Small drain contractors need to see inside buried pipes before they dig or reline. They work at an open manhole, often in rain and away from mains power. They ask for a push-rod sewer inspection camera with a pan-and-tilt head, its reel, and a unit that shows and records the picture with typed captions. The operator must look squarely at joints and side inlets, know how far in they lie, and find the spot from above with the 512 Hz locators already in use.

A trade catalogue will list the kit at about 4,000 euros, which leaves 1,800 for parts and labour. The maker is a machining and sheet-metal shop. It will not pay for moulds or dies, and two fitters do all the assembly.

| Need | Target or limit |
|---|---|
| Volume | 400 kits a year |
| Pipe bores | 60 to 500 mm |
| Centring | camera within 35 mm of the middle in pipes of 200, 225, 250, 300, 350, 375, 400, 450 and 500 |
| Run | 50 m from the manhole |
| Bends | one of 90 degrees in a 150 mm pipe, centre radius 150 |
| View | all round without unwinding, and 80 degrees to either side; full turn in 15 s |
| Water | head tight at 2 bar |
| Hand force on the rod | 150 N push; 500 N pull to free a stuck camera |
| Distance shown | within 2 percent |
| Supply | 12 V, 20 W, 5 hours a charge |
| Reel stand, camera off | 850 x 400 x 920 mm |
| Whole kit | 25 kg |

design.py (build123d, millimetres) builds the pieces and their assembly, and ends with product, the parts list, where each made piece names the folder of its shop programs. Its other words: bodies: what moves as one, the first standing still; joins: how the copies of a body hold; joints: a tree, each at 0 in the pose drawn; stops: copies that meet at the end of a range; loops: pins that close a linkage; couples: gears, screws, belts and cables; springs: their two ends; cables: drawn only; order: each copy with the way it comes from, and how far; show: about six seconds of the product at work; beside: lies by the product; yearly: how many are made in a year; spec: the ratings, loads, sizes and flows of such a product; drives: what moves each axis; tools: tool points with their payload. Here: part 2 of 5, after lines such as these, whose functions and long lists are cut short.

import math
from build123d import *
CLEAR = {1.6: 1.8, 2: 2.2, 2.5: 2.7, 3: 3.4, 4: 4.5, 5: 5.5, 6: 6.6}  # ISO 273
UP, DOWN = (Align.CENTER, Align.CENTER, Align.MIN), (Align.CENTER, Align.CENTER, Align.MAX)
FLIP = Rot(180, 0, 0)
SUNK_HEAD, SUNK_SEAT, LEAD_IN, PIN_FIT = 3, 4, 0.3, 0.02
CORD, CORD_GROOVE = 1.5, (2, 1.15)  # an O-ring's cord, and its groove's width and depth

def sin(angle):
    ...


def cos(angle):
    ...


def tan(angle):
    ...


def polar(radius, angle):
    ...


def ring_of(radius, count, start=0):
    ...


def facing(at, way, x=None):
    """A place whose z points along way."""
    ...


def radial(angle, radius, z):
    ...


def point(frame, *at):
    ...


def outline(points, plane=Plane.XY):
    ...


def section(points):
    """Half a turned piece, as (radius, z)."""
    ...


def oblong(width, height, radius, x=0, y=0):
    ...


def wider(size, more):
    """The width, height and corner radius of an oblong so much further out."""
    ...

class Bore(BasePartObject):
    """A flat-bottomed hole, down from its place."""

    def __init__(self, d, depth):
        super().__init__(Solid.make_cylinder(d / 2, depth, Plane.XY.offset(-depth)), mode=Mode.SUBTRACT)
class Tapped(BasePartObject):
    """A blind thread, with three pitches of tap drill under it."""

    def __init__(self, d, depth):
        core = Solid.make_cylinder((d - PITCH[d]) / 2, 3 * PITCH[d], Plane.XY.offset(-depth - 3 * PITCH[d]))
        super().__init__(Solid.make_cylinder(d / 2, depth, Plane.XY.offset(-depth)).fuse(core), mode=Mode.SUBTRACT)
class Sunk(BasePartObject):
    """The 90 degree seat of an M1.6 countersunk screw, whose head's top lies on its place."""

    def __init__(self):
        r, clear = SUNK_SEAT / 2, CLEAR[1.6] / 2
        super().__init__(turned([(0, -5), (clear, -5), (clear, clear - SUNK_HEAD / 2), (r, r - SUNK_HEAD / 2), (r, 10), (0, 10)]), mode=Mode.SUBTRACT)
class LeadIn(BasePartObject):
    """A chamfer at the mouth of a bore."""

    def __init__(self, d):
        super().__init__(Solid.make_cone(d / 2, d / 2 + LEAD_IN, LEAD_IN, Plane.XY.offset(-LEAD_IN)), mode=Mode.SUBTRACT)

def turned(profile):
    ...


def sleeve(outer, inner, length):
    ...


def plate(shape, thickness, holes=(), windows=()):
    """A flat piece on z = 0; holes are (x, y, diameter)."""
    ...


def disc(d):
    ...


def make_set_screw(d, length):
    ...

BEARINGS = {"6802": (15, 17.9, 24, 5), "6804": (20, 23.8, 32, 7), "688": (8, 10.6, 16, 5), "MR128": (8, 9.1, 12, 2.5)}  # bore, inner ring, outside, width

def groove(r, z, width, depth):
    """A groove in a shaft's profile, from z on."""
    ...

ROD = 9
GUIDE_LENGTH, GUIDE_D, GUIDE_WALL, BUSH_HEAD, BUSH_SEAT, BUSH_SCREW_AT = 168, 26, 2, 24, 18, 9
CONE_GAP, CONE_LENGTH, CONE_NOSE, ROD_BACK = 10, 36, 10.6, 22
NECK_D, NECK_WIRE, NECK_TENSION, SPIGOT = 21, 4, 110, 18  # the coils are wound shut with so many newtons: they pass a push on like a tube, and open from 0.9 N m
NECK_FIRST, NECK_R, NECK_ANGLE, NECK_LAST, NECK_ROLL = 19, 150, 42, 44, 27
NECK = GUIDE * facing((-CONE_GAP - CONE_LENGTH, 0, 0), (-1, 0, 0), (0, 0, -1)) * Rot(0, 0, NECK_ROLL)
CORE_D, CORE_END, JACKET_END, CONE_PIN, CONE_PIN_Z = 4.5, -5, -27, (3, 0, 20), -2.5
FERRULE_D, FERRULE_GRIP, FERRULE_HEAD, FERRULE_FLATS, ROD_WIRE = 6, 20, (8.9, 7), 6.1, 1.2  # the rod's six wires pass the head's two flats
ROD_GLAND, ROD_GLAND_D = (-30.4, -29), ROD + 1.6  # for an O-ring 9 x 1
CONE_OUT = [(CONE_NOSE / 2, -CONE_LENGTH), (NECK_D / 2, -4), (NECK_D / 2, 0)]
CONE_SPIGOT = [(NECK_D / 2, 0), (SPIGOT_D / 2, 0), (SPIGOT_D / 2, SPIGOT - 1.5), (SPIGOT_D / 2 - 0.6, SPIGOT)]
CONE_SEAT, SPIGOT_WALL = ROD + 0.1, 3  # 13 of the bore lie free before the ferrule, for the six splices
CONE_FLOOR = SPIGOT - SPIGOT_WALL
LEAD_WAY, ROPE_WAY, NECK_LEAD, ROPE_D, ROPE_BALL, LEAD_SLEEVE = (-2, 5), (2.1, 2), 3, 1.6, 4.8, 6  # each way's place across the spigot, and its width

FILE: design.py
def keyhole(z):
    with BuildSketch(Plane.XY.offset(z)) as sketch:
        with Locations((LEAD_WAY[0], 0)):
            Circle(LEAD_WAY[1] / 2)
        with Locations((ROPE_WAY[0] / 2, 0)):
            SlotCenterToCenter(*ROPE_WAY)
    return sketch.sketch


def make_rod_cone():
    with BuildPart() as part:
        revolve(section(CONE_OUT + CONE_SPIGOT[1:] + [(0, SPIGOT), (0, CONE_FLOOR), (CONE_SEAT / 2, CONE_FLOOR), (CONE_SEAT / 2, -CONE_LENGTH)]), Axis.Z)
        extrude(keyhole(CONE_FLOOR), amount=SPIGOT_WALL, mode=Mode.SUBTRACT)
        with Locations((0, 0, ROD_GLAND[1])):
            Bore(ROD_GLAND_D, ROD_GLAND[1] - ROD_GLAND[0])
        with Locations(Pos(0, 0, -CONE_LENGTH) * FLIP):
            LeadIn(CONE_SEAT)
        with Locations(radial(0, NECK_D / 2, CONE_PIN_Z)):
            Bore(CONE_PIN[0] - PIN_FIT, NECK_D)
    return part.part


FERRULE_END = CORE_END + FERRULE_HEAD[1]
FERRULE_OUT = [(FERRULE_D / 2 - 0.3, CORE_END - FERRULE_GRIP), (FERRULE_D / 2, CORE_END - FERRULE_GRIP + 0.5), (FERRULE_D / 2, CORE_END - 1.5), (FERRULE_HEAD[0] / 2, CORE_END),
               (FERRULE_HEAD[0] / 2, FERRULE_END - 1), (FERRULE_HEAD[0] / 2 - 0.6, FERRULE_END)]


def make_core_ferrule():
    with BuildPart() as part:
        revolve(section([(0, CORE_END), (CORE_D / 2, CORE_END), (CORE_D / 2, CORE_END - FERRULE_GRIP), *FERRULE_OUT, (0, FERRULE_END)]), Axis.Z)
        with Locations(*[facing((0, k * FERRULE_FLATS / 2, FERRULE_END), (0, k, 0), (1, 0, 0)) for k in (-1, 1)]):
            Box(ROD, 2 * FERRULE_HEAD[1] + 4, 3, align=UP, mode=Mode.SUBTRACT)
        with Locations(radial(0, ROD / 2, CONE_PIN_Z)):
            Bore(CONE_PIN[0] + 0.1, ROD)
    return part.part


def make_rope_stop():
    """On each end of the rope, which breaks at 2.1 kN and is nylon-coated between the spigots. Of its 14 of slack a square bend takes 7, or 13.4 if it stays in the middle. A pull of 300 N draws it taut, and the lead then has 7 to spare."""
    with BuildPart() as part:
        Sphere(ROPE_BALL / 2)
        Hole(ROPE_D / 2)
    return part.part


def make_lead_sleeve():
    return sleeve(LEAD_WAY[1] + 0.2, NECK_LEAD + 0.2, LEAD_SLEEVE)


ROD_END = -CONE_LENGTH - CONE_GAP - GUIDE_LENGTH - ROD_BACK


def make_rod_end():
    return turned([(0, ROD_END), (ROD / 2, ROD_END), (ROD / 2, JACKET_END - 0.5), (ROD / 2 - 0.3, JACKET_END), (CORE_D / 2, JACKET_END), (CORE_D / 2, CORE_END), (0, CORE_END)])


NECK_ARC = NECK_R * math.radians(NECK_ANGLE)
NECK_LENGTH = NECK_FIRST + NECK_ARC + NECK_LAST


def along_neck(run):
    """The spring's section at that length from its start."""
    angle = math.degrees(min(max(run - NECK_FIRST, 0), NECK_ARC) / NECK_R)
    return Pos(NECK_R, 0, min(run, NECK_FIRST)) * Rot(0, angle, 0) * Pos(-NECK_R, 0, max(run - NECK_FIRST - NECK_ARC, 0))


def make_neck_spring():
    mean, start = (NECK_D - NECK_WIRE) / 2, NECK_WIRE / 2 + 0.05
    inside = NECK_ARC * (1 - mean / NECK_R)
    shut = NECK_FIRST + inside + NECK_LAST - 2 * start
    steps = int(8 * shut / (NECK_WIRE + 0.05))
    opened = lambda run: run + (NECK_ARC / inside - 1) * min(max(run - NECK_FIRST, 0), inside)
    wire = [point(along_neck(opened(start + k * shut / steps)), *polar(mean, 45 * k), 0) for k in range(steps + 1)]
    with BuildPart() as part:
        with BuildLine() as coil:
            Spline(*wire)
        with BuildSketch(Plane(origin=wire[0], z_dir=coil.line % 0)):
            Circle(NECK_WIRE / 2)
        sweep(is_frenet=True)
    return part.part


# ---------------------------------------------------------------- camera head: fixed barrel (z runs from the back of the cap to the nose)
HEAD_D, CAP_END, BARREL_END, FORK_BACK, TILT_Z = 50, 16, 72, 73, 134
FLANGE_D, FLANGE_T, FLANGE_BACK, FLANGE_PILOT, CONNECTOR = 36, 4, -14, 16, 12
HEAD_ROLL, PAN_SET, TILT_SET = 70, 0, 60
HEAD = NECK * along_neck(NECK_LENGTH) * Pos(0, 0, -FLANGE_BACK) * Rot(0, 0, HEAD_ROLL)
FLANGE_SCREWS, DOWEL_AT = ring_of(14.5, 3, 30), (0, 14.5)
PILOT_END, PLUG_BACK, PLUG_FACE, PIN_LENGTH = 5, -6, 1.5, 2.6  # the pins lie inside the pilot, which enters before them, and so does the dowel
DOWEL_D, DOWEL_HOLE, DOWEL_IN, RIB_AT, RIB_WAY, RIB_START = 2, 2.05, 4.2, (0, CONNECTOR / 2), 2, -2  # a rib keys each insert
FLANGE_FRONT = [(FLANGE_PILOT / 2 - 0.43, PILOT_END), (FLANGE_PILOT / 2 - 0.03, PILOT_END - 0.4), (FLANGE_PILOT / 2 - 0.03, 0), (FLANGE_D / 2, 0), (FLANGE_D / 2, 1 - FLANGE_T)]
FLANGE_REAR = [*[(r, FLANGE_BACK - z) for r, z in CONE_SPIGOT[::-1]], (12, -FLANGE_T), (FLANGE_D / 2 - 1, -FLANGE_T), (FLANGE_D / 2, 1 - FLANGE_T)]
FLANGE_FLOOR = FLANGE_BACK - CONE_FLOOR


def make_neck_flange():
    with BuildPart() as part:
        revolve(section(FLANGE_FRONT + FLANGE_REAR[-2::-1] + [(0, FLANGE_BACK - SPIGOT), (0, PILOT_END)]), Axis.Z)
        with Locations((0, 0, PILOT_END)):
            Bore(CONNECTOR, PILOT_END - PLUG_BACK)
            Bore(CONE_SEAT, PILOT_END - FLANGE_FLOOR)
        with Locations((*RIB_AT, PILOT_END)):
            Bore(RIB_WAY, PILOT_END - RIB_START)
        extrude(keyhole(FLANGE_BACK - SPIGOT), amount=SPIGOT_WALL, mode=Mode.SUBTRACT)
        with Locations(*FLANGE_SCREWS):
            Bore(CLEAR[2.5], FLANGE_T)
        with Locations(DOWEL_AT):
            Bore(DOWEL_D + 0.1, FLANGE_T)
    return part.part


CONTACTS = ring_of(3, 6)
CAP_FLOOR = 8


def insert_body(start, end, rib):
    with BuildPart() as part:
        with Locations((0, 0, start)):
            Cylinder(CONNECTOR / 2 - 0.03, end - start, align=UP)
        with Locations((*RIB_AT, rib)):
            Cylinder(RIB_WAY / 2 - 0.05, end - rib, align=UP)
    return part.part


def make_neck_plug():
    with BuildPart() as part:
        add(insert_body(PLUG_BACK, PLUG_FACE, RIB_START + 0.2))
        with Locations(*[(*p, PLUG_FACE) for p in CONTACTS]):
            Cylinder(0.5, PIN_LENGTH, align=UP)
    return part.part


def make_head_socket():
    with BuildPart() as part:
        add(insert_body(PLUG_FACE + 0.1, CAP_FLOOR, PLUG_FACE + 0.1))
        with Locations((0, 0, CAP_FLOOR)):
            Cylinder(CONNECTOR / 2 + 1.5, 0.8, align=UP)
        with Locations(*[Pos(*p, PLUG_FACE + 0.1) * FLIP for p in CONTACTS]):
            Bore(1, PIN_LENGTH + 0.5)
    return part.part


# The cap carries the socket and does not turn: it is plugged to the board on a lead of 60, pushed in with its pin in the barrel's notch, and drawn up by a ring.
BARREL_BORE, BARREL_BACK, CAP_THREAD, CAP_D, CAP_COLLAR, RING_LIP, CAP_GROOVE_Z, CAP_NOSE, CAP_BORE = 43, 5, 47, 40, 45.6, 2.5, 9, 12.2, 38  # M47 x 1
CAP_R = BARREL_BORE / 2 - 0.03
CAP_BACK = [(CAP_D / 2 - 0.3, 0), (CAP_D / 2, 0.3), (CAP_D / 2, RING_LIP), (CAP_COLLAR / 2, RING_LIP), (CAP_COLLAR / 2, BARREL_BACK)]
CAP_SPIGOT = [(CAP_R, BARREL_BACK), *groove(CAP_R, CAP_GROOVE_Z, *CORD_GROOVE), (CAP_R, CAP_NOSE - 0.4), (CAP_R - 0.4, CAP_NOSE)]
CAP_SEAT = [(10, 0), (10, 1.2), (FLANGE_PILOT / 2, 1.2), (FLANGE_PILOT / 2, PILOT_END + 0.2), (CONNECTOR / 2, PILOT_END + 0.2)]
CAP_ROOM = [(CAP_BORE / 2, CAP_NOSE), (CAP_BORE / 2, CAP_FLOOR), (CONNECTOR / 2, CAP_FLOOR)]
FLANGE_THREAD, CAP_PIN_Z, CAP_PIN, CAP_PIN_OUT, NOTCH = 4.8, 6.2, 5, 22.7, (2.5, 2.4)
CAP_PIN_IN = CAP_PIN_OUT - CAP_PIN


def make_rear_cap():
    with BuildPart() as part:
        revolve(section(CAP_BACK + CAP_SPIGOT + CAP_ROOM + CAP_SEAT[::-1]), Axis.Z)
        with Locations(*[Pos(*p) * FLIP for p in FLANGE_SCREWS]):
            Tapped(2.5, FLANGE_THREAD)
        with Locations((*RIB_AT, CAP_FLOOR)):
            Bore(RIB_WAY, CAP_FLOOR)
        with Locations(Pos(*DOWEL_AT) * FLIP):
            Bore(DOWEL_HOLE, DOWEL_IN)
        with Locations(radial(0, CAP_R, CAP_PIN_Z)):
            Bore(DOWEL_HOLE, CAP_R - CAP_PIN_IN)
    return part.part


RING_END, RING_THREAD_END, RING_CORE = CAP_END - 0.2, RING_LIP + 1.8, CAP_THREAD - 1.1
RING_OUT = [(HEAD_D / 2 - 3, 0), (HEAD_D / 2, 3), (HEAD_D / 2, RING_END - 0.2), (HEAD_D / 2 - 0.2, RING_END)]
RING_IN = [(CAP_THREAD / 2, RING_END), (CAP_THREAD / 2, RING_THREAD_END), (RING_CORE / 2, RING_THREAD_END), (RING_CORE / 2, RING_LIP), (CAP_D / 2 + 0.1, RING_LIP), (CAP_D / 2 + 0.1, 0)]


def make_cap_ring():
    return turned(RING_OUT + RING_IN)


BULKHEAD, FRONT_BEARING_Z, PAN_SEAL, THREAD_RELIEF = 61.5, 62.5, (20, 28, 4), (45.5, 1.7)
PAN_SEAT_END = FRONT_BEARING_Z + BEARINGS["6802"][3]
PAN_SEAL_Z = PAN_SEAT_END + 0.2
POST_R, POST_THREAD, PROBE_D, PROBE_R, PAN_SENSOR_END = 16.5, 6.7, 4, 17, 70
POSTS, SONDE_AT, PAN_SENSOR_AT = ring_of(POST_R, 3, 60), polar(15.5, 120), polar(PROBE_R, 240)
SKID_SEAT, SKID_SEAT_Z, SKID_SEATS = (5.2, 1.8), 41, (15, 255)  # the screws of every skid enter these, so that none can slide off
SEAT_FLOOR = HEAD_D / 2 - SKID_SEAT[1]
BARREL_OUT = [(CAP_THREAD / 2 - 0.7, BARREL_BACK), (CAP_THREAD / 2, BARREL_BACK + 0.7), (CAP_THREAD / 2, CAP_END - THREAD_RELIEF[1]), (THREAD_RELIEF[0] / 2, CAP_END - THREAD_RELIEF[1]), (THREAD_RELIEF[0] / 2, CAP_END),
              (HEAD_D / 2 - 0.2, CAP_END), (HEAD_D / 2, CAP_END + 0.2), (HEAD_D / 2, BARREL_END, 7), (PAN_SEAL[1] / 2 + 0.3, BARREL_END)]
BARREL_ROOM = [(BARREL_BORE / 2 + 0.3, BARREL_BACK), (BARREL_BORE / 2 + 0.3, BARREL_BACK + NOTCH[1]), (BARREL_BORE / 2, BARREL_BACK + NOTCH[1] + 1), (BARREL_BORE / 2, BULKHEAD)]
BEARING_WAY = 21.5
BARREL_NOSE = [(PAN_SEAL[1] / 2, BARREL_END - 0.3), (PAN_SEAL[1] / 2, PAN_SEAL_Z), (12, PAN_SEAL_Z), (12, FRONT_BEARING_Z), (BEARING_WAY / 2, FRONT_BEARING_Z), (BEARING_WAY / 2, BULKHEAD)]  # seats of the lip seal and of a 6802


def make_barrel():
    with BuildPart() as part:
        revolve(section(BARREL_OUT + BARREL_NOSE + BARREL_ROOM[::-1]), Axis.Z)
        with Locations((0, 0, BARREL_BACK)):
            Box(HEAD_D, *NOTCH, align=(Align.MIN, Align.CENTER, Align.MIN), mode=Mode.SUBTRACT)
        with Locations(*[Pos(*p, BULKHEAD) * FLIP for p in POSTS]):
            Tapped(2.5, POST_THREAD)
        with Locations(Pos(*PAN_SENSOR_AT, BULKHEAD) * FLIP):
            Bore(PROBE_D + 0.1, PAN_SENSOR_END - BULKHEAD)
        with Locations(*[radial(a, HEAD_D / 2, SKID_SEAT_Z) for a in SKID_SEATS]):
            Bore(*SKID_SEAT)
    return part.part


MODULE, BACKLASH = 0.5, 0.05
PINION_TEETH, PAN_TEETH, IDLER_TEETH, TILT_TEETH = 17, 43, 30, 38
PINION_WIDE, PINION_BORE, PAN_GEAR_WIDE = 3.5, 3.03, 3


def centres(a, b):
    return MODULE * (a + b) / 2


def tip_radius(teeth):
    return MODULE * (teeth + 2) / 2


def meshed(phase, teeth, other, toward):
    """The angle at which a wheel of other teeth, lying toward that angle, meshes."""
    return toward + 180 + 180 / other - (phase - toward) * teeth / other


def gear(teeth, plane=Plane.XY):
    """Involute teeth of 20 degrees, one of them on x."""
    pitch = MODULE * teeth / 2
    base, root, tip = pitch * cos(20), pitch - 1.25 * MODULE, pitch + MODULE
    involute = lambda r: math.degrees(math.tan(math.acos(base / r)) - math.acos(base / r)) if r > base else 0
    half = lambda r: 90 / teeth - math.degrees(BACKLASH / 2 / pitch) + involute(pitch) - involute(r)
    radii = (root, pitch - 0.1 * MODULE, tip)
    with BuildSketch(plane) as sketch:
        with BuildLine():
            for k in range(teeth):
                at = k * 360 / teeth
                ThreePointArc(*[polar(r, at - half(r)) for r in radii])
                Line(polar(tip, at - half(tip)), polar(tip, at + half(tip)))
                ThreePointArc(*[polar(r, at + half(r)) for r in radii[::-1]])
                Line(polar(root, at + half(root)), polar(root, at + 360 / teeth - half(root)))
        make_face()
    return sketch.sketch


def d_shape(d, cut=0.5):
    """A round with a flat toward x; the N20's shaft is 3 across, and 2.5 over the flat."""
    r, flat = d / 2, d / 2 - cut
    side = math.sqrt(r * r - flat * flat)
    return [(flat, side), r, (-r, 0), r, (flat, -side)]


def make_pinion():
    with BuildPart() as part:
        extrude(gear(PINION_TEETH), amount=PINION_WIDE)
        extrude(outline(d_shape(PINION_BORE)), amount=PINION_WIDE, mode=Mode.SUBTRACT)
    return part.part


IDLER_BORE = 3.04


def make_idler():
    with BuildPart() as part:
        extrude(gear(IDLER_TEETH), amount=PINION_WIDE)
        Hole(IDLER_BORE / 2)
    return part.part


# The two pan bearings stand 33 apart, back to back: they bear 330 N sideways on the nose.
SPINDLE_D, KEYWAY, KEYWAY_FLOOR = 15, 2, 6.3
LONG_POST, SHORT_POST, MOTOR_PLATE_T, PLATE_WEB, PINION_GAP = 26, 15, 6, 2, 0.5
MOTOR_PLATE_Z = BULKHEAD - LONG_POST - MOTOR_PLATE_T
# The pan gear is free on the spindle, between two linings and two washers whose tabs lie in the keyway. The wave washer's 60 N make it slip at 0.32 N m, which is 0.13 at the motor.
# The shim is picked for each head, so that the wave washer stands at its fitted height.
CLUTCH_WASHER_T, LINING_T = 0.5, 0.4
PAN_SHIM, PAN_LINING, WAVE_WASHER, TAB = (18, SPINDLE_D + 0.05, 0.3), (20, 15.2, LINING_T), (20, 15.2, 0.8), (KEYWAY - 0.3, KEYWAY_FLOOR + 0.3)  # the tab's width, and its tip's radius
PAN_GEAR_Z = MOTOR_PLATE_Z - PAN_SHIM[2] - CLUTCH_WASHER_T - LINING_T - PAN_GEAR_WIDE
PAN_LININGS_Z = (PAN_GEAR_Z + PAN_GEAR_WIDE, PAN_GEAR_Z - LINING_T)
TAB_WASHERS_Z = (PAN_LININGS_Z[0] + LINING_T, PAN_LININGS_Z[1] - CLUTCH_WASHER_T)
WAVE_WASHER_Z = TAB_WASHERS_Z[1] - WAVE_WASHER[2]
CLIP_Z, PAN_GEAR_BORE = WAVE_WASHER_Z - 1, SPINDLE_D + 0.04
tab_r = PAN_LINING[1] / 2
tab_root = math.sqrt(tab_r ** 2 - TAB[0] ** 2 / 4)
TAB_HOLE = [(TAB[1], TAB[0] / 2), (tab_root, TAB[0] / 2), tab_r, (-tab_r, 0), tab_r, (tab_root, -TAB[0] / 2), (TAB[1], -TAB[0] / 2)]


def make_pan_gear():
    with BuildPart() as part:
        extrude(gear(PAN_TEETH), amount=PAN_GEAR_WIDE)
        Hole(PAN_GEAR_BORE / 2)
    return part.part


def make_tab_washer():
    return plate(disc(PAN_LINING[0]), CLUTCH_WASHER_T, windows=[TAB_HOLE])


def make_wave_washer():
    return sleeve(*WAVE_WASHER)


def make_retaining_ring():
    with BuildPart() as part:  # DIN 471, 15 x 1
        with BuildSketch():
            with Locations((-0.5, 0)):
                Circle(8.8)
            Circle(7.15, mode=Mode.SUBTRACT)
            with Locations((8, 0)):
                Rectangle(4, 2.6, mode=Mode.SUBTRACT)
        extrude(amount=1)
    return part.part


MOTOR_AT, MOTOR_SCREWS, MOTOR_PILOT, SCREW_SEAT, POST_SEAT_D = centres(PINION_TEETH, PAN_TEETH), (-4.5, 4.5), 4.02, 3.3, 6
WAY_R, WAY_D, WAYS_AT = 17, 6, {"motor": 35, "sonde": 153, "sensor": 240}  # where each lead and its plug pass the plate, chamfered against chafing
WAYS = [polar(WAY_R, angle) for angle in WAYS_AT.values()]
PLATE_R = BARREL_BORE / 2 - 0.02
MOTOR_PLATE_OUT = [(PLATE_R - 0.3, MOTOR_PLATE_T), (PLATE_R, MOTOR_PLATE_T - 0.3), (PLATE_R, 0)]
PLATE_LIP = [(BEARING_WAY / 2, BEARINGS["6802"][3]), (BEARING_WAY / 2, MOTOR_PLATE_T - 0.7), (SPINDLE_D / 2 + 0.5, MOTOR_PLATE_T - 0.7), (SPINDLE_D / 2 + 0.5, MOTOR_PLATE_T)]  # keeps the leads off the bearing
MOTOR_PLATE_HOLES = [(MOTOR_AT, 0, MOTOR_PILOT), (*SONDE_AT, 4.1), *[(*p, WAY_D) for p in WAYS]]
MOTOR_PLATE_SCREWS = [([(MOTOR_AT, y) for y in MOTOR_SCREWS], CLEAR[1.6], SCREW_SEAT), (POSTS, CLEAR[2.5], POST_SEAT_D)]


def make_motor_plate():
    """Centred by the barrel's bore. It holds the rear bearing and the motor's boss, and so the centres of the pan gears."""
    with BuildPart() as part:
        revolve(section(MOTOR_PLATE_OUT + [(BEARING_WAY / 2, 0)] + PLATE_LIP[1:]), Axis.Z)
        with Locations(FLIP):
            Bore(*BEARINGS["6802"][2:])
            LeadIn(BEARINGS["6802"][2])
        for x, y, d in MOTOR_PLATE_HOLES:
            with Locations((x, y)):
                Hole(d / 2)
        with Locations(*[Pos(*p) * face for p in WAYS for face in (FLIP, Pos(0, 0, MOTOR_PLATE_T))]):
            LeadIn(WAY_D)
        for places, clear, seat in MOTOR_PLATE_SCREWS:
            with Locations(*[Pos(*p) * FLIP for p in places]):
                CounterBoreHole(clear / 2, seat / 2, MOTOR_PLATE_T - PLATE_WEB)
    return part.part


MOTOR_LENGTH = 24


def make_gearmotor():
    with BuildPart() as part:  # N20
        Box(10, 12, 9, align=DOWN)
        with BuildSketch():
            Circle(6)
            Rectangle(10, 12, mode=Mode.INTERSECT)
        extrude(amount=-MOTOR_LENGTH)
        Cylinder(2, 0.7, align=UP)
        with Locations((0, 0, 0.7)):
            Bore(3.04, 4.7)
        with Locations(*[(0, y) for y in MOTOR_SCREWS]):
            Bore(1.6, 3)
    return part.part


def make_motor_shaft():
    with BuildPart() as part:
        with Locations((0, 0, -4)):
            Cylinder(1.5, 6, align=UP)
        extrude(outline(d_shape(3)), amount=10)
    return part.part


SPINDLE_BORE, SPINDLE_END, PAN_RING_LENGTH, PAN_ROTOR, RING_SCREW_Z = 8, 21.5, 22, (5, 3.9, 7), 38  # the rotor's diameter, its flats and its length
PAN_RING_D = SPINDLE_BORE - 0.1


def make_pan_ring_case():
    """It lies in the spindle and turns with it, so the fork is wired and closed before it meets the barrel."""
    r, bore = PAN_RING_D / 2, PAN_ROTOR[0] / 2 + 0.05
    return turned([(bore, -1), (r + 0.8, -1), (r + 0.8, 0), (r, 0), (r, PAN_RING_LENGTH), (0, PAN_RING_LENGTH), (0, 6), (bore, 6)])


def make_pan_ring_rotor():
    d, flats, length = PAN_ROTOR
    with BuildPart() as part:  # the head board's slot holds its flats
        with BuildSketch():
            Circle(d / 2)
            Rectangle(flats, 2 * d, mode=Mode.INTERSECT)
        extrude(amount=-length)
        with Locations((0, 0, -1.5)):
            Cylinder(d / 2, 7.4, align=UP)
    return part.part


THRUST_PLAY = 0.4
THRUST_RING = (36, PAN_SEAL[0] + 0.3, FORK_BACK - BARREL_END - THRUST_PLAY)


def make_thrust_ring():
    """Keeps grit from the lip seal. It runs free between barrel and fork: the front bearing carries the thrust."""
    return sleeve(*THRUST_RING)


SONDE_LENGTH = 20


def make_sonde_coil():
    return turned([(0, -SONDE_LENGTH), (4.5, -SONDE_LENGTH), (4.5, 0), (2, 0), (2, 3), (0, 3)])


PROBE_LENGTH = 18


def make_pan_sensor():
    return sleeve(PROBE_D, 0, PROBE_LENGTH)


HEAD_BOARD_D, HEAD_BOARD_T, BOARD_NOTCH = 41, 1.2, 2.2
HEAD_BOARD_Z = MOTOR_PLATE_Z + MOTOR_PLATE_T - PLATE_WEB - SHORT_POST
HEAD_PCB = HEAD * Pos(0, 0, HEAD_BOARD_Z) * FLIP  # all its sockets face the open end of the barrel
HEAD_BOARD_HOLES = [(*p, CLEAR[2.5]) for p in POSTS]
HEAD_BOARD_SLOT = oblong(PAN_ROTOR[1] + 0.2, 13, 1)  # it also passes the slip ring's plug
notch_half = math.degrees(math.asin(2 * BOARD_NOTCH / HEAD_BOARD_D))
HEAD_BOARD = [item for a in sorted(360 - a for a in WAYS_AT.values()) for item in (polar(HEAD_BOARD_D / 2, a - notch_half), -BOARD_NOTCH, polar(HEAD_BOARD_D / 2, a + notch_half), HEAD_BOARD_D / 2)]


def make_head_board():
    return plate(HEAD_BOARD, HEAD_BOARD_T, HEAD_BOARD_HOLES, [HEAD_BOARD_SLOT])


# ---------------------------------------------------------------- camera head: fork and pod
PAN = HEAD * Rot(0, 0, PAN_SET)
FORK_D, COVERS_D, SLOT, SLOT_FLOOR, CHEEK, BEVEL_X, BEVEL_Z = 47, 48, 24, 113, 16.5, 20.5, 101  # all that turns stays 1 inside the barrel, clear of the pipe
CLIP_GROOVE, SEAL_LAND, SEAL_CONE = (1.1, 0.35), PAN_SEAL[0] / 2, (1.2, 25)  # the cone that opens the seal's lip: its rise and its angle
SPINDLE_OUT = [(SPINDLE_D / 2 - 0.4, SPINDLE_END), (SPINDLE_D / 2, SPINDLE_END + 0.4), *groove(SPINDLE_D / 2, CLIP_Z, *CLIP_GROOVE), (SPINDLE_D / 2, PAN_SEAT_END),
               (SEAL_LAND - SEAL_CONE[0], PAN_SEAT_END), (SEAL_LAND, PAN_SEAT_END + SEAL_CONE[0] / tan(SEAL_CONE[1])), (SEAL_LAND, FORK_BACK), (FORK_D / 2 - 1, FORK_BACK), (FORK_D / 2, FORK_BACK + 1)]
FORK_NOSE = [(0, TILT_Z + FORK_D / 2), -FORK_D / 2, (FORK_D / 2, TILT_Z)]
IDLERS_Z = [TILT_Z - centres(TILT_TEETH, IDLER_TEETH) - k * centres(IDLER_TEETH, IDLER_TEETH) for k in range(2)]
TILT_MOTOR_Z = IDLERS_Z[1] - centres(IDLER_TEETH, PINION_TEETH)
TILT_MOTOR_Y, GEAR_ROOM, ROOM_END = 10.5, 10.5, SLOT_FLOOR - 6
MOTOR_SEAT = TILT_MOTOR_Y + PLATE_WEB
FORK_ROOM = [(GEAR_ROOM, TILT_MOTOR_Z), (GEAR_ROOM, ROOM_END, 4.5), (-GEAR_ROOM, ROOM_END, 4.5), (-GEAR_ROOM, TILT_MOTOR_Z), GEAR_ROOM]  # for the tilt motor and the leads
COVER_SCREW_X, COVER_THREAD = 14.6, 4.3
COVER_SCREWS = [(k * COVER_SCREW_X, z) for z in (80, 98, 125) for k in (-1, 1)] + [(0, TILT_Z + COVER_SCREW_X)]
FORK_BOARD_SCREWS = [(k * 7, ROOM_END + 3) for k in (-1, 1)]
TRUNNION_WAY, TRUNNION_RELIEF, TRUNNION_SEAT = (8.1, SLOT / 2), (10.5, 13.85), (12, 14)  # the seal's reamed bore, the relief under the MR128, and its seat: diameter, and where each starts
IDLER_PIN_D, IDLER_PIN, STOP_PIN_D, STOP_PIN_AT, PAN_MAGNET = 3, 8, 2.5, 8.3, (3, 2)
PIN_REAMED = 3.4  # blind, since the slot behind the cheek is wet


def pin_hole(d, depth):
    """Reamed for a dowel pin, with the drill's hole under it."""
    return turned([(0, 0), ((d - PIN_FIT) / 2, 0), ((d - PIN_FIT) / 2, -depth), (d / 2 - 0.075, -depth), (d / 2 - 0.075, -depth - 0.5), (0, -depth - 0.5)])


def make_fork():
    cheek = lambda k, x, z: facing((x, k * CHEEK, z), (0, k, 0))
    with BuildPart() as part:
        revolve(section(SPINDLE_OUT + [(FORK_D / 2, TILT_Z), FORK_D / 2, FORK_NOSE[0], (0, TILT_MOTOR_Z), (SPINDLE_BORE / 2, TILT_MOTOR_Z), (SPINDLE_BORE / 2, SPINDLE_END)]), Axis.Z)
        with Locations(*[cheek(k, 0, TILT_Z) for k in (-1, 1)]):
            Box(140, 140, 10, align=UP, mode=Mode.SUBTRACT)
        with Locations((0, 0, SLOT_FLOOR)):
            Box(2 * FORK_D, SLOT, FORK_D, align=UP, mode=Mode.SUBTRACT)
        for k in (-1, 1):
            extrude(outline([(k * BEVEL_X, SLOT_FLOOR), (k * FORK_D / 2, BEVEL_Z), (k * FORK_D / 2, SLOT_FLOOR)], Plane.XZ), amount=CHEEK, both=True, mode=Mode.SUBTRACT)
            for d, y in (TRUNNION_WAY, TRUNNION_RELIEF, TRUNNION_SEAT):
                with Locations(cheek(k, 0, TILT_Z)):
                    Bore(d, CHEEK - y)
            with Locations(cheek(k, 0, TILT_Z)):
                LeadIn(TRUNNION_SEAT[0])
                with Locations((0, 0, TRUNNION_RELIEF[1] - CHEEK)):
                    LeadIn(TRUNNION_WAY[0])
            with Locations(*[cheek(k, x, z) for x, z in COVER_SCREWS + FORK_BOARD_SCREWS * (k < 0) if z < SLOT_FLOOR]):
                Tapped(1.6, COVER_THREAD)
            with Locations(*[cheek(k, x, z) for x, z in COVER_SCREWS if z > SLOT_FLOOR]):
                Bore(1.6, CHEEK - SLOT / 2)
        extrude(outline(FORK_ROOM, Plane.XZ.offset(CHEEK)), amount=CHEEK + TILT_MOTOR_Y, dir=(0, 1, 0), mode=Mode.SUBTRACT)
        with Locations(cheek(1, 0, TILT_MOTOR_Z)):
            Bore(MOTOR_PILOT, CHEEK)
        with Locations(*[cheek(1, x, TILT_MOTOR_Z) for x in MOTOR_SCREWS]):
            Bore(CLEAR[1.6], CHEEK)
            Bore(SCREW_SEAT, CHEEK - MOTOR_SEAT)
        for d, places in ((IDLER_PIN_D, [cheek(1, 0, z) for z in IDLERS_Z]), (STOP_PIN_D, [cheek(-1, 0, TILT_Z + STOP_PIN_AT)])):
            with Locations(*places):
                add(pin_hole(d, PIN_REAMED), mode=Mode.SUBTRACT)
        with Locations(Pos(PROBE_R, 0, FORK_BACK) * FLIP):
            Bore(PAN_MAGNET[0] + 0.1, PAN_MAGNET[1] + 0.1)
        with Locations(radial(-90, SPINDLE_D / 2, RING_SCREW_Z)):
            Bore(3, SPINDLE_D / 2)
        extrude(outline(oblong(KEYWAY, 12, KEYWAY / 2, 0, MOTOR_PLATE_Z - 5), Plane.XZ.offset(-KEYWAY_FLOOR)), amount=3, dir=(0, 1, 0), mode=Mode.SUBTRACT)
    return part.part


COVER_HALF, COVER_ROOMS, COVER_RING, COVER_GROOVE, COVER_SEAT = 16.6, [(GEAR_ROOM, 4.2), (5, 5.5)], 12.1, (1.5, 0.8), 1.3
STUB_ROOM = (6, 6.1)  # for the end of the tilt clutch's stub
COVER_SPAN = TILT_Z - TILT_MOTOR_Z
COVER_BACK = FORK_BACK + 0.5
CHEEK_SHAPE = [(COVER_HALF, COVER_BACK, 2), (COVER_HALF, TILT_Z), COVER_HALF, (-COVER_HALF, TILT_Z), (-COVER_HALF, COVER_BACK, 2)]

def cover_track(r):
    return oblong(2 * r, COVER_SPAN + 2 * r, r, 0, TILT_Z - COVER_SPAN / 2)


def make_cheek_cover():
    """Lies on z = 0, with y along the head."""
    r = COVERS_D / 2
    with BuildPart() as part:
        revolve(outline([(0, 0), (r, 0), (r, TILT_Z), r, (0, TILT_Z + r)], Plane.XY.offset(-CHEEK)), Axis((0, 0, -CHEEK), (0, 1, 0)))
        extrude(outline(CHEEK_SHAPE), amount=r, mode=Mode.INTERSECT)
        extrude(outline(cover_track(COVER_RING + COVER_GROOVE[0] / 2)) - outline(cover_track(COVER_RING - COVER_GROOVE[0] / 2)), amount=COVER_GROOVE[1], dir=(0, 0, 1), mode=Mode.SUBTRACT)
        for half, deep in COVER_ROOMS:
            extrude(outline(cover_track(half)), amount=deep, mode=Mode.SUBTRACT)
        with Locations(Pos(0, TILT_Z) * FLIP):
            Bore(*STUB_ROOM)
        with Locations(*[(*p, COVER_SEAT) for p in COVER_SCREWS]):
            Sunk()
    return part.part


FORK_BOARD_T, FORK_BOARD_HALF, FORK_BOARD_Y, FORK_BOARD_NOTCH, TILT_SENSOR = 0.8, GEAR_ROOM - 0.3, (-35, -3), 6.3, (10.3, 50)  # the Hall sensors' radius, and their angle from the rear
notch_x = math.sqrt(FORK_BOARD_NOTCH ** 2 - FORK_BOARD_Y[1] ** 2)
FORK_BOARD = [(FORK_BOARD_HALF, FORK_BOARD_Y[0], 1), (FORK_BOARD_HALF, FORK_BOARD_Y[1], 1), (notch_x, FORK_BOARD_Y[1]), -FORK_BOARD_NOTCH, (-notch_x, FORK_BOARD_Y[1]),
              (-FORK_BOARD_HALF, FORK_BOARD_Y[1], 1), (-FORK_BOARD_HALF, FORK_BOARD_Y[0], 1)]
FORK_BOARD_HOLES = [(x, z - TILT_Z, CLEAR[1.6]) for x, z in FORK_BOARD_SCREWS]
FORK_PCB = PAN * facing((0, -CHEEK, TILT_Z), (0, -1, 0), (1, 0, 0))


def make_fork_board():
    return plate(FORK_BOARD, FORK_BOARD_T, FORK_BOARD_HOLES)


POD_D, POD_WIDE, POD_SEAM, POD_FACE, POD_FLOOR = 38, 23.4, 6, 17, -12
SHELL_ROOM, BEZEL_ROOM, POD_MOUTH, POD_REBATE = (24, 14.4, 4), (24, 15, 4), (26, 17, 5), (1.3, 0.8)
POD_SCREWS, BEZEL_SPIGOT, BEZEL_SEAT, BEZEL_ROOF = [(-15.9, 0), (15.9, 0)], 4.5, 7.5, 12.3
MOUTH_FLOOR = BEZEL_SPIGOT - 0.2
# Each trunnion sits in the shell behind an O-ring, drives by a flat, and is held by an E-clip under the bezel.
TRUNNION_D, TRUNNION_PIN, TRUNNION_KEY, TRUNNION_FLAT, TRUNNION_IN, TRUNNION_STEP, GEAR_Y = 8, 7, 5.5, 0.7, 5.3, 9.1, CHEEK + 0.3
TRUNNION_HOLE, PIN_SEAT = d_shape(TRUNNION_KEY + 0.04, TRUNNION_FLAT), TRUNNION_PIN + 0.05
POD = PAN * Pos(0, 0, TILT_Z) * Rot(0, TILT_SET, 0)
pod_radius = lambda z: math.sqrt(POD_D ** 2 / 4 - z * z)
SHELL_OUT = [(0, -POD_D / 2), POD_D / 2, (POD_D / 2, 0), POD_D / 2, (pod_radius(POD_SEAM), POD_SEAM)]
BEZEL_OUT = [(pod_radius(POD_FACE), POD_FACE), -POD_D / 2, (pod_radius(POD_SEAM), POD_SEAM)]
LAMPS = [polar(10, side + k * 35) for side in (0, 180) for k in (-1, 0, 1)]
LAMP_D, LAMP_COVER, LAMP_COVER_Z, LAMP_MOUTH, WINDOW_D, WINDOW_T, LENS = 3, (4, 0, 1), 13.7, 60, 10, 1.5, 7
CAMERA_SCREWS, CAMERA_THREAD = [(4.3, 4.8), (-4.3, -4.8)], 2.9
LAMP_SEAT, LAMP_TOP = LAMP_COVER[0] + 0.1, LAMP_COVER_Z + LAMP_COVER[2]


def make_pod_shell():
    with BuildPart() as part:
        revolve(section(SHELL_OUT + [(0, POD_SEAM)]), Axis.Z)
        Box(2 * POD_D, POD_WIDE, 2 * POD_D, mode=Mode.INTERSECT)
        for size, floor in ((SHELL_ROOM, POD_FLOOR), (POD_MOUTH, MOUTH_FLOOR), (wider(POD_MOUTH, POD_REBATE[0]), POD_SEAM - POD_REBATE[1])):
            extrude(outline(oblong(*size), Plane.XY.offset(floor)), amount=POD_D, mode=Mode.SUBTRACT)
        extrude(outline(TRUNNION_HOLE, Plane.ZX), amount=POD_WIDE, both=True, mode=Mode.SUBTRACT)
        with Locations(*[facing((0, k * POD_WIDE / 2, 0), (0, k, 0)) for k in (-1, 1)]):
            Bore(PIN_SEAT, POD_WIDE / 2 - TRUNNION_STEP)
            LeadIn(PIN_SEAT)
        with Locations(*[(*p, POD_SEAM) for p in POD_SCREWS]):
            Tapped(1.6, COVER_THREAD)
    return part.part


def make_bezel():
    with BuildPart() as part:
        revolve(section([(0, POD_FACE), *BEZEL_OUT, (0, POD_SEAM)]), Axis.Z)
        Box(2 * POD_D, POD_WIDE, 2 * POD_D, mode=Mode.INTERSECT)
        extrude(outline(oblong(*wider(POD_MOUTH, -0.05)), Plane.XY.offset(BEZEL_SPIGOT)), amount=POD_SEAM - BEZEL_SPIGOT)
        extrude(outline(oblong(*BEZEL_ROOM), Plane.XY.offset(BEZEL_SPIGOT)), amount=BEZEL_ROOF - BEZEL_SPIGOT, mode=Mode.SUBTRACT)
        with Locations((0, 0, POD_FACE)):
            Bore(WINDOW_D + 0.1, WINDOW_T)
            Bore(LENS + 0.1, POD_FACE)
        with Locations(*[(*p, LAMP_TOP) for p in LAMPS]):
            Bore(LAMP_D, LAMP_TOP)
            Bore(LAMP_SEAT, LAMP_COVER[2])
            Cone(LAMP_SEAT / 2, LAMP_SEAT / 2 + 3 * tan(LAMP_MOUTH / 2), 3, align=UP, mode=Mode.SUBTRACT)
        with Locations(*[(*p, BEZEL_SEAT) for p in POD_SCREWS]):
            Sunk()
        with Locations(*[Pos(*p, BEZEL_ROOF) * FLIP for p in CAMERA_SCREWS]):
            Tapped(1.6, CAMERA_THREAD)
    return part.part


def make_window():
    return sleeve(WINDOW_D, 0, WINDOW_T)


def make_lamp_cover():
    return sleeve(*LAMP_COVER)


LAMP_BOARD, LAMP_BOARD_T, CAMERA_BODY = oblong(*wider(BEZEL_ROOM, -0.2)), 1, (12.5, 8.7)  # the LEDs stand right behind their windows
LAMP_BOARD_HOLES = [(0, 0, LENS + 0.4)] + [(*p, CLEAR[1.6]) for p in CAMERA_SCREWS]
LAMP_BOARD_Z = BEZEL_ROOF - LAMP_BOARD_T
CAMERA_BACK = LAMP_BOARD_Z - CAMERA_BODY[1]
LAMP_PCB = POD * Pos(0, 0, LAMP_BOARD_Z)


def make_camera():
    """Two screws through it and the lamp board seat it in the bezel, square to the tilt axis."""
    with BuildPart() as part:
        with Locations((0, 0, CAMERA_BACK)):
            add(plate(oblong(CAMERA_BODY[0], CAMERA_BODY[0], 1), CAMERA_BODY[1], [(*p, CLEAR[1.6]) for p in CAMERA_SCREWS]))
        revolve(section([(0, LAMP_BOARD_Z), (LENS / 2, LAMP_BOARD_Z), (LENS / 2, 14.2), (2.6, 14.6), 6, (0, 15.2)]), Axis.Z)
    return part.part


def make_lamp_board():
    return plate(LAMP_BOARD, LAMP_BOARD_T, LAMP_BOARD_HOLES)


E_CLIP, PIN_GROOVE_Z, PIN_GROOVE = (9, 4, 0.7), 9.8, (1.4, 0.78)  # DIN 6799
CLIP_PLAY = 0.1  # between each E-clip and the shell's wall
E_CLIP_Z, INNER_LAND = SHELL_ROOM[1] / 2 - CLIP_PLAY - E_CLIP[2], BEARINGS["MR128"][1] / 2
CLIP_CUT = (E_CLIP[2] + 0.05, (TRUNNION_KEY - E_CLIP[1]) / 2)
TILT_GLAND_Z, TILT_GLAND = 12.3, (1.2, 0.75)  # a closed groove for an O-ring 6.5 x 1, which is squeezed by a fifth; 0.05 is open on each side of it
TRUNNION_GROOVES = [groove(TRUNNION_KEY / 2, E_CLIP_Z, *CLIP_CUT), groove(TRUNNION_PIN / 2, PIN_GROOVE_Z, *PIN_GROOVE), groove(TRUNNION_D / 2, TILT_GLAND_Z, *TILT_GLAND)]
TRUNNION = [(TRUNNION_KEY / 2 - 0.3, TRUNNION_IN), (TRUNNION_KEY / 2, TRUNNION_IN + 0.3), *TRUNNION_GROOVES[0], (TRUNNION_KEY / 2, TRUNNION_STEP), (TRUNNION_PIN / 2 - 0.2, TRUNNION_STEP), (TRUNNION_PIN / 2, TRUNNION_STEP + 0.2),
            *TRUNNION_GROOVES[1], (TRUNNION_PIN / 2, SLOT / 2 - 0.5), (TRUNNION_D / 2, SLOT / 2), *TRUNNION_GROOVES[2], (TRUNNION_D / 2, CHEEK), (INNER_LAND, CHEEK)]
STUB_D, STUB_FLAT, STUB_END, CLUTCH_D, CLUTCH_FLANGE, GEAR_RECESS, GEAR_WEB = 5, 0.5, 22.4, 14.5, 0.7, 15, 0.9
TILT_LINING, DISC_SPRING, TILT_GEAR_BORE = (GEAR_RECESS - 0.2, 9, LINING_T), (10, 5.2, 0.25, 0.375), STUB_D + 0.04  # DIN 2093 C 10: across, bore, thickness and fitted height
TILT_LININGS_Y = (GEAR_Y + CLUTCH_FLANGE, GEAR_Y + CLUTCH_FLANGE + LINING_T + GEAR_WEB)
WEB_Y, D_WASHER_Y = TILT_LININGS_Y[0] + LINING_T, TILT_LININGS_Y[1] + LINING_T
SPRINGS_Y = D_WASHER_Y + CLUTCH_WASHER_T
STUB_CLIP_Y, STUB_FLAT_Y = SPRINGS_Y + 2 * DISC_SPRING[3], D_WASHER_Y - 0.3
STUB_GROOVE = groove(STUB_D / 2, STUB_CLIP_Y - 0.05, CLIP_CUT[0], (STUB_D - E_CLIP[1]) / 2)
STUB = [(INNER_LAND, GEAR_Y), (CLUTCH_D / 2, GEAR_Y), (CLUTCH_D / 2, TILT_LININGS_Y[0]), (STUB_D / 2, TILT_LININGS_Y[0]), *STUB_GROOVE, (STUB_D / 2, STUB_END - 0.2), (STUB_D / 2 - 0.2, STUB_END)]
D_HOLE = d_shape(STUB_D + 0.2, STUB_FLAT)
# The other trunnion carries a ring that is magnetised across. Two linear Hall sensors read it 100 degrees apart, which gives the tilt at any moment; the pin stops the flag 3 degrees past each end.
WIRE_WAY, FLAG_Y, FLAG_R, FLAG_HUB, FLAG_T, TILT_STOP = 2.6, CHEEK + 1.1, 8.7, 5.5, 1.2, 93
TILT_MAGNET, MAGNET_SPIGOT = (12, 6, 1.5), (5.9, 0.8)
MAGNET_Y = FLAG_Y + FLAG_T
FLAG_HALF = 180 - TILT_STOP - math.degrees(math.asin(STOP_PIN_D / 2 / STOP_PIN_AT))
FLAG = [polar(FLAG_R, -FLAG_HALF), FLAG_R, polar(FLAG_R, FLAG_HALF), polar(FLAG_HUB, FLAG_HALF), FLAG_HUB, (-FLAG_HUB, 0), FLAG_HUB, polar(FLAG_HUB, -FLAG_HALF)]


def trunnion(side, behind):
    """Pin and journal, and what lies behind them; the pin's flat looks along x, or against it."""
    with BuildPart() as part:
        revolve(section([(0, TRUNNION_IN), *TRUNNION, *behind, (0, behind[-1][1])]), Axis.Z)
        with Locations((side * (TRUNNION_KEY / 2 - TRUNNION_FLAT + 1), 0, TRUNNION_STEP)):
            Box(2, TRUNNION_KEY, TRUNNION_STEP, align=DOWN, mode=Mode.SUBTRACT)
    return part.part


def make_drive_trunnion():
    with BuildPart() as part:
        add(trunnion(1, STUB))
        with Locations((STUB_D / 2 - STUB_FLAT + 1, 0, STUB_FLAT_Y)):
            Box(2, STUB_D, STUB_END, align=UP, mode=Mode.SUBTRACT)
    return part.part


def make_tilt_gear():
    with BuildPart() as part:
        extrude(gear(TILT_TEETH), amount=PINION_WIDE)
        Hole(TILT_GEAR_BORE / 2)
        with Locations(FLIP):
            Bore(GEAR_RECESS, WEB_Y - GEAR_Y)
        with Locations((0, 0, PINION_WIDE)):
            Bore(GEAR_RECESS, GEAR_Y + PINION_WIDE - WEB_Y - GEAR_WEB)
    return part.part


def make_clutch_washer():
    return plate(disc(CLUTCH_D), CLUTCH_WASHER_T, windows=[D_HOLE])


def make_disc_spring():
    across, bore, thick, high = DISC_SPRING
    return turned([(bore / 2, 0), (bore / 2 + 0.3, 0), (across / 2, high - thick), (across / 2, high), (across / 2 - 0.3, high), (bore / 2, thick)])


def make_wire_trunnion():
    with BuildPart() as part:
        add(trunnion(-1, [(INNER_LAND, FLAG_Y)]))
        extrude(outline(FLAG, Plane.XY.offset(FLAG_Y)), amount=FLAG_T)
        with Locations((0, 0, MAGNET_Y)):
            Cylinder(MAGNET_SPIGOT[0] / 2, MAGNET_SPIGOT[1], align=UP)
        Hole(WIRE_WAY / 2)
    return part.part


def make_e_clip():
    with BuildPart() as part:
        with BuildSketch():
            Circle(E_CLIP[0] / 2)
            Circle(E_CLIP[1] / 2, mode=Mode.SUBTRACT)
            Rectangle(E_CLIP[0], 0.83 * E_CLIP[1], align=(Align.MIN, Align.CENTER), mode=Mode.SUBTRACT)
        extrude(amount=E_CLIP[2])
    return part.part


# ---------------------------------------------------------------- skids
SKID_BORE = HEAD_D + 0.4
LOOP_COLLAR_D, LOOP_COLLAR, LOOP_ROLL, LOOPS, LOOP_D, LOOP_HALF, LOOP_KNEE = 61, 60, 45, 6, 4, 25, 35
LOOP_FLARE, LOOP_FLARE_R, LOOP_BOW_R = 20, 40, 58
LOOP_ROOT, LOOP_HEAD, LOOP_ROOM, LOOP_INSERT = 25.5, (6, 1.5), (54.4, 9), (6, 5, 5)  # each end of a loop is heat-staked in a recess
LOOP_R = (LOOP_HALF + LOOP_FLARE_R * (1 - cos(LOOP_FLARE))) / cos(LOOP_FLARE)
LOOP_SKID = HEAD * Pos(0, 0, SKID_SEAT_Z) * Rot(0, 0, LOOP_ROLL)
LOOP_SCREWS = [a - LOOP_ROLL for a in SKID_SEATS]
LOOP_OUT = [(LOOP_COLLAR_D / 2 - 1, LOOP_COLLAR / 2), (LOOP_COLLAR_D / 2, LOOP_COLLAR / 2 - 1), (LOOP_COLLAR_D / 2, 1 - LOOP_COLLAR / 2), (LOOP_COLLAR_D / 2 - 1, -LOOP_COLLAR / 2)]
LOOP_IN = [(LOOP_ROOM[0] / 2, LOOP_COLLAR / 2), (LOOP_ROOM[0] / 2, LOOP_COLLAR / 2 - LOOP_ROOM[1]), (SKID_BORE / 2 + 0.5, LOOP_COLLAR / 2 - LOOP_ROOM[1]), (SKID_BORE / 2, LOOP_COLLAR / 2 - LOOP_ROOM[1] - 0.5)]


def make_loop_collar():
    with BuildPart() as part:
        revolve(section(LOOP_OUT + [(r, -z) for r, z in LOOP_IN] + LOOP_IN[::-1]), Axis.Z)
        with Locations(*[radial(k * 360 / LOOPS, LOOP_COLLAR_D / 2, z) for k in range(LOOPS) for z in (-LOOP_HALF, LOOP_HALF)]):
            Bore(LOOP_D + 0.1, 8)
        with Locations(*[radial(a, LOOP_COLLAR_D / 2, 0) for a in LOOP_SCREWS]):
            Bore(LOOP_INSERT[0], 8)
    return part.part


def loop_rod(root):
    knee = (LOOP_KNEE + LOOP_FLARE_R * sin(LOOP_FLARE), LOOP_R * cos(LOOP_FLARE))
    nose = knee[0] + 2 * LOOP_BOW_R * sin(LOOP_FLARE)
    with BuildPart() as part:
        with BuildLine(Plane.XZ) as centre:
            for k in (-1, 1):
                Line((root, k * LOOP_HALF), (LOOP_KNEE, k * LOOP_HALF))
                TangentArc((LOOP_KNEE, k * LOOP_HALF), (knee[0], k * knee[1]), tangent=(1, 0))
                TangentArc((knee[0], k * knee[1]), (nose, k * knee[1]), tangent=polar(1, k * LOOP_FLARE))
            ThreePointArc((nose, knee[1]), (nose + LOOP_R * (1 - sin(LOOP_FLARE)), 0), (nose, -knee[1]))
        with BuildSketch(Plane.YZ.offset(root)):
            with Locations((0, LOOP_HALF)):
                Circle(LOOP_D / 2)
        sweep(path=centre.wire())
    return part.part


def make_loop():
    with BuildPart() as part:
        add(loop_rod(LOOP_ROOT + LOOP_HEAD[1]))
        with BuildSketch(Plane.YZ.offset(LOOP_ROOT)):
            with Locations((0, LOOP_HALF), (0, -LOOP_HALF)):
                Circle(LOOP_HEAD[0] / 2)
        extrude(amount=LOOP_HEAD[1])
    return part.part


def make_insert():
    with BuildPart() as part:
        Cylinder(LOOP_INSERT[0] / 2, LOOP_INSERT[2], align=DOWN)
        Bore(*LOOP_INSERT[1:])
    return part.part


def make_thumb_screw():
    return turned([(0, 0), (2.2, 0), (2.5, 0.3), (2.5, 10), (5, 10), (5, 14, 1), (0, 14)])


RIB_D, RIB_T, RIBS, RIB_ROOT_R, RIBBED_D, RIBBED_HIGH, RIB_END = 82, 10, 6, 6.5, 58, 122, 58
RIBBED_OUT = [(14, RIBBED_HIGH), (RIBBED_D / 2, 94, 20), (RIBBED_D / 2, RIB_END), (RIB_D / 2, 40, 6), (RIB_D / 2, 14, 6), (RIBBED_D / 2 + 3, 0)]
RIBBED_CONE, RIBBED_NOSE = 74, 23  # the head's back seats in the cone
RIBBED_IN = [(SKID_BORE / 2 + 1, 0), (SKID_BORE / 2, 1), (SKID_BORE / 2, RIBBED_CONE), (RIBBED_NOSE / 2, 116), (RIBBED_NOSE / 2, RIBBED_HIGH)]
RIBBED_SLOT = ROD + 1  # the skid is slipped sideways over the rod, then slid onto the head
RIBBED_SCREWS = [radial(a, RIB_D / 2, RIBBED_CONE + 3.4 - SKID_SEAT_Z) for a in (90, 210)]  # their dog points enter the barrel's seats
DOG_SCREW, DOG = 16, (4, 3)
RIBBED = Pos(237, -398, 0) * Rot(0, 0, 68)


def flute():
    """The gap between two ribs, about x."""
    half, floor = 180 / RIBS, RIBBED_D / 2 + 0.2
    reach = floor + RIB_ROOT_R
    turn = math.degrees(math.asin((RIB_T / 2 + RIB_ROOT_R) / reach))
    side = lambda along: (along * cos(half) + RIB_T / 2 * sin(half), along * sin(half) - RIB_T / 2 * cos(half))
    root, foot, tip = polar(floor, half - turn), side(reach * cos(turn)), side(RIB_D / 2 + 8)
    under = lambda p: (p[0], -p[1])
    return [tip, foot, RIB_ROOT_R, root, -floor, under(root), RIB_ROOT_R, under(foot), under(tip)]


def make_ribbed_skid():
    with BuildPart() as part:
        revolve(section(RIBBED_OUT + RIBBED_IN), Axis.Z)
        with BuildSketch():
            with PolarLocations(0, RIBS):
                add(outline(flute()))
        extrude(amount=RIB_END + 1, mode=Mode.SUBTRACT)
        Box(RIB_D, RIBBED_SLOT, RIBBED_HIGH, align=(Align.MIN, Align.CENTER, Align.MIN), mode=Mode.SUBTRACT)
        with Locations(*RIBBED_SCREWS):
            Bore(6, RIB_D / 2)
    return part.part


def make_dog_screw():
    with BuildPart() as part:  # ISO 4028
        add(make_set_screw(6, DOG_SCREW - DOG[1]))
        with Locations((0, 0, -DOG_SCREW)):
            Cylinder(DOG[0] / 2, DOG[1], align=UP)
    return part.part


SLEEVE_D, SLEEVE_WALL, SLEEVE_Z, COLLAR_D, COLLAR_LENGTH = 57, 1.5, (-74.4, 93.6), 64, 20
# The arms are long enough to leave the rollers 169 apart in a pipe of 500, where shorter ones would let the skid tumble
PIVOT_R, CROSS_AT, ARM_LENGTH, PIPE, PIPES = 44, 55, 205, 400, (250, 300, 350, 375, 400, 450, 500)  # the crossed arms, the pipe to which they are set, and those with an index hole
PIPE_PLAY = 25  # each hole leaves the rollers 5 to 10 percent under the bore, for joint steps and scale; with the collar against the liner they measure 189, for pipes of 200 and 225
STRIP_W, STRIP_T, STRIP_BEND, JOG_AT, JOG_ANGLE, TIE_AT = 14, 2, 6, 126, 30, (106, 116)  # half-hard sheet is bent at three thicknesses
INNER_GAP, OUTER_GAP, ROLLER_GAP, ROLLER_D, ROLLER_W, ROLLER_EDGE, PIN_HOLE, SPACER = 8.4, 12.9, 33, 48, 32, 12, 4.2, (6, 4.2)
BUSH_HOLE, CROSS_HOLE = SPACER[0] + 0.1, SPACER[0] + 0.2  # at each pivot the rivet clamps a bronze bush, which keeps the running gap
arm_angle = lambda pipe: math.degrees(math.asin(((pipe - PIPE_PLAY - ROLLER_D) / 2 - PIVOT_R) / ARM_LENGTH))
SKID_ANGLE = arm_angle(PIPE)
PIVOT_Z = CROSS_AT * cos(SKID_ANGLE)
INDEX_HOLE, INDEX_DOG = 2.6, (2.5, 1.2)
INDEX_HOLES = [radial(180, SLEEVE_D / 2, PIVOT_Z - 2 * CROSS_AT * cos(arm_angle(pipe))) for pipe in PIPES]
LUG_EDGE = 5
FIXED_LUG = (22, OUTER_GAP - 0.4, PIVOT_R + LUG_EDGE - SLEEVE_D / 2)  # long, wide, high
COLLAR_LUG = (14, INNER_GAP - 0.4, PIVOT_R + LUG_EDGE - COLLAR_D / 2)
ROLLER_DROP = (ROLLER_W / 2 - ROLLER_EDGE) * sin(60) + (ROLLER_D / 2 - ROLLER_EDGE) * cos(60) + ROLLER_EDGE
SKID = facing((-418, -372, (PIVOT_R + ARM_LENGTH * sin(SKID_ANGLE)) * cos(60) + ROLLER_DROP), (*polar(1, -79), 0), (0, 0, 1))
SETS = [SKID * Rot(0, 0, k * 120) for k in range(3)]
OUTER_ARMS = [s * facing((PIVOT_R, 0, PIVOT_Z), (0, 1, 0), (sin(SKID_ANGLE), 0, -cos(SKID_ANGLE))) for s in SETS]
INNER_ARMS = [s * facing((PIVOT_R, 0, -PIVOT_Z), (0, 1, 0), (sin(SKID_ANGLE), 0, cos(SKID_ANGLE))) for s in SETS]
WING_SCREWS, LINER_LENGTH, LINER_FLANGE = (-60, 60, 180), 18, 3  # the third screw, which enters the index holes
LINER_SEAT, LINER_FIT, BARB_D, BARB_AT = 54.6, 0.09, 55.2, 15.5  # bored and grooved in each end of the sleeve
BARB_GROOVE = (BARB_AT - 0.1, LINER_LENGTH + 1)
LINER_OUT = [(SLEEVE_D / 2, LINER_FLANGE), (SLEEVE_D / 2 + 0.7, LINER_FLANGE - 0.7), (SLEEVE_D / 2 + 0.7, 0), ((LINER_SEAT + LINER_FIT) / 2, 0), ((LINER_SEAT + LINER_FIT) / 2, -BARB_AT),
             (BARB_D / 2, -BARB_AT), (BARB_D / 2, -BARB_AT - 0.5), (LINER_SEAT / 2 - 0.3, -LINER_LENGTH)]
LINER_IN = [(SKID_BORE / 2 + 1, LINER_FLANGE), (SKID_BORE / 2, LINER_FLANGE - 1), (SKID_BORE / 2, -LINER_LENGTH)]
COLLAR_OUT = [(COLLAR_D / 2 - 0.5, COLLAR_LENGTH / 2), (COLLAR_D / 2, COLLAR_LENGTH / 2 - 0.5), (COLLAR_D / 2, 0.5 - COLLAR_LENGTH / 2), (COLLAR_D / 2 - 0.5, -COLLAR_LENGTH / 2)]
COLLAR_IN = [(SLEEVE_D / 2 + 0.6, COLLAR_LENGTH / 2), (SLEEVE_D / 2 + 0.2, COLLAR_LENGTH / 2 - 0.4), (SLEEVE_D / 2 + 0.2, -COLLAR_LENGTH / 2)]
ROLLER_OUT = [(SPACER[0] / 2 + 0.15, ROLLER_W / 2), (ROLLER_D / 2, ROLLER_W / 2, ROLLER_EDGE), (ROLLER_D / 2, -ROLLER_W / 2, ROLLER_EDGE), (SPACER[0] / 2 + 0.15, -ROLLER_W / 2)]
# The head lies far back in the rear liner, with only its pod outside the sleeve, so that its weight stays between the rollers
HEAD_BACK = SLEEVE_Z[1] + LINER_FLANGE + 13 - TILT_Z
HEAD_SCREW = radial(180, SLEEVE_D / 2, HEAD_BACK + SKID_SEAT_Z)  # it enters one of the barrel's seats
LONG_LINER, LINER_TAIL = HEAD_BACK + BARREL_END - 6 - SLEEVE_Z[0], SLEEVE_D - 2 * SLEEVE_WALL - 0.3
HEAD_LINER_OUT = LINER_OUT + [(LINER_TAIL / 2, -LINER_LENGTH - 0.5), (LINER_TAIL / 2, 0.5 - LONG_LINER), (LINER_TAIL / 2 - 0.5, -LONG_LINER)]
LINER_HOLE = radial(180, SLEEVE_D / 2, SLEEVE_Z[0] - HEAD_SCREW.position.Z)


def make_skid_sleeve():
    with BuildPart() as part:
        with Locations((0, 0, SLEEVE_Z[0])):
            add(sleeve(SLEEVE_D, SLEEVE_D - 2 * SLEEVE_WALL, SLEEVE_Z[1] - SLEEVE_Z[0]))
        with Locations(Pos(0, 0, SLEEVE_Z[1]), Pos(0, 0, SLEEVE_Z[0]) * FLIP):
            Bore(LINER_SEAT, LINER_LENGTH + 1)
            with Locations((0, 0, -BARB_GROOVE[0])):
                Bore(BARB_D + 0.1, BARB_GROOVE[1] - BARB_GROOVE[0])
        with Locations(*INDEX_HOLES):
            Bore(INDEX_HOLE, 3)
        with Locations(HEAD_SCREW):
            Bore(CLEAR[5], 3)
    return part.part


def make_skid_liner():
    return turned(LINER_OUT + LINER_IN[::-1])


def make_head_liner():
    with BuildPart() as part:
        revolve(section(HEAD_LINER_OUT + [(SKID_BORE / 2, -LONG_LINER)] + LINER_IN[1::-1]), Axis.Z)
        with Locations(LINER_HOLE):
            Bore(CLEAR[6], 5)
    return part.part


def make_skid_collar():
    with BuildPart() as part:
        revolve(section(COLLAR_OUT + COLLAR_IN[::-1]), Axis.Z)
        with Locations(*[radial(a, COLLAR_D / 2, 0) for a in WING_SCREWS]):
            Bore(CLEAR[5], 5)
    return part.part


def lug(length, wide, high):
    """Cut from flat bar; x is its height, with the pin's hole on the origin."""
    with BuildPart() as part:
        with Locations((LUG_EDGE, 0, 0)):
            Box(high, wide, length, align=(Align.MAX, Align.CENTER, Align.CENTER))
        with Locations(facing((0, wide / 2, 0), (0, 1, 0))):
            Bore(BUSH_HOLE, wide)
    return part.part


def make_fixed_lug():
    return lug(*FIXED_LUG)


def make_collar_lug():
    return lug(*COLLAR_LUG)
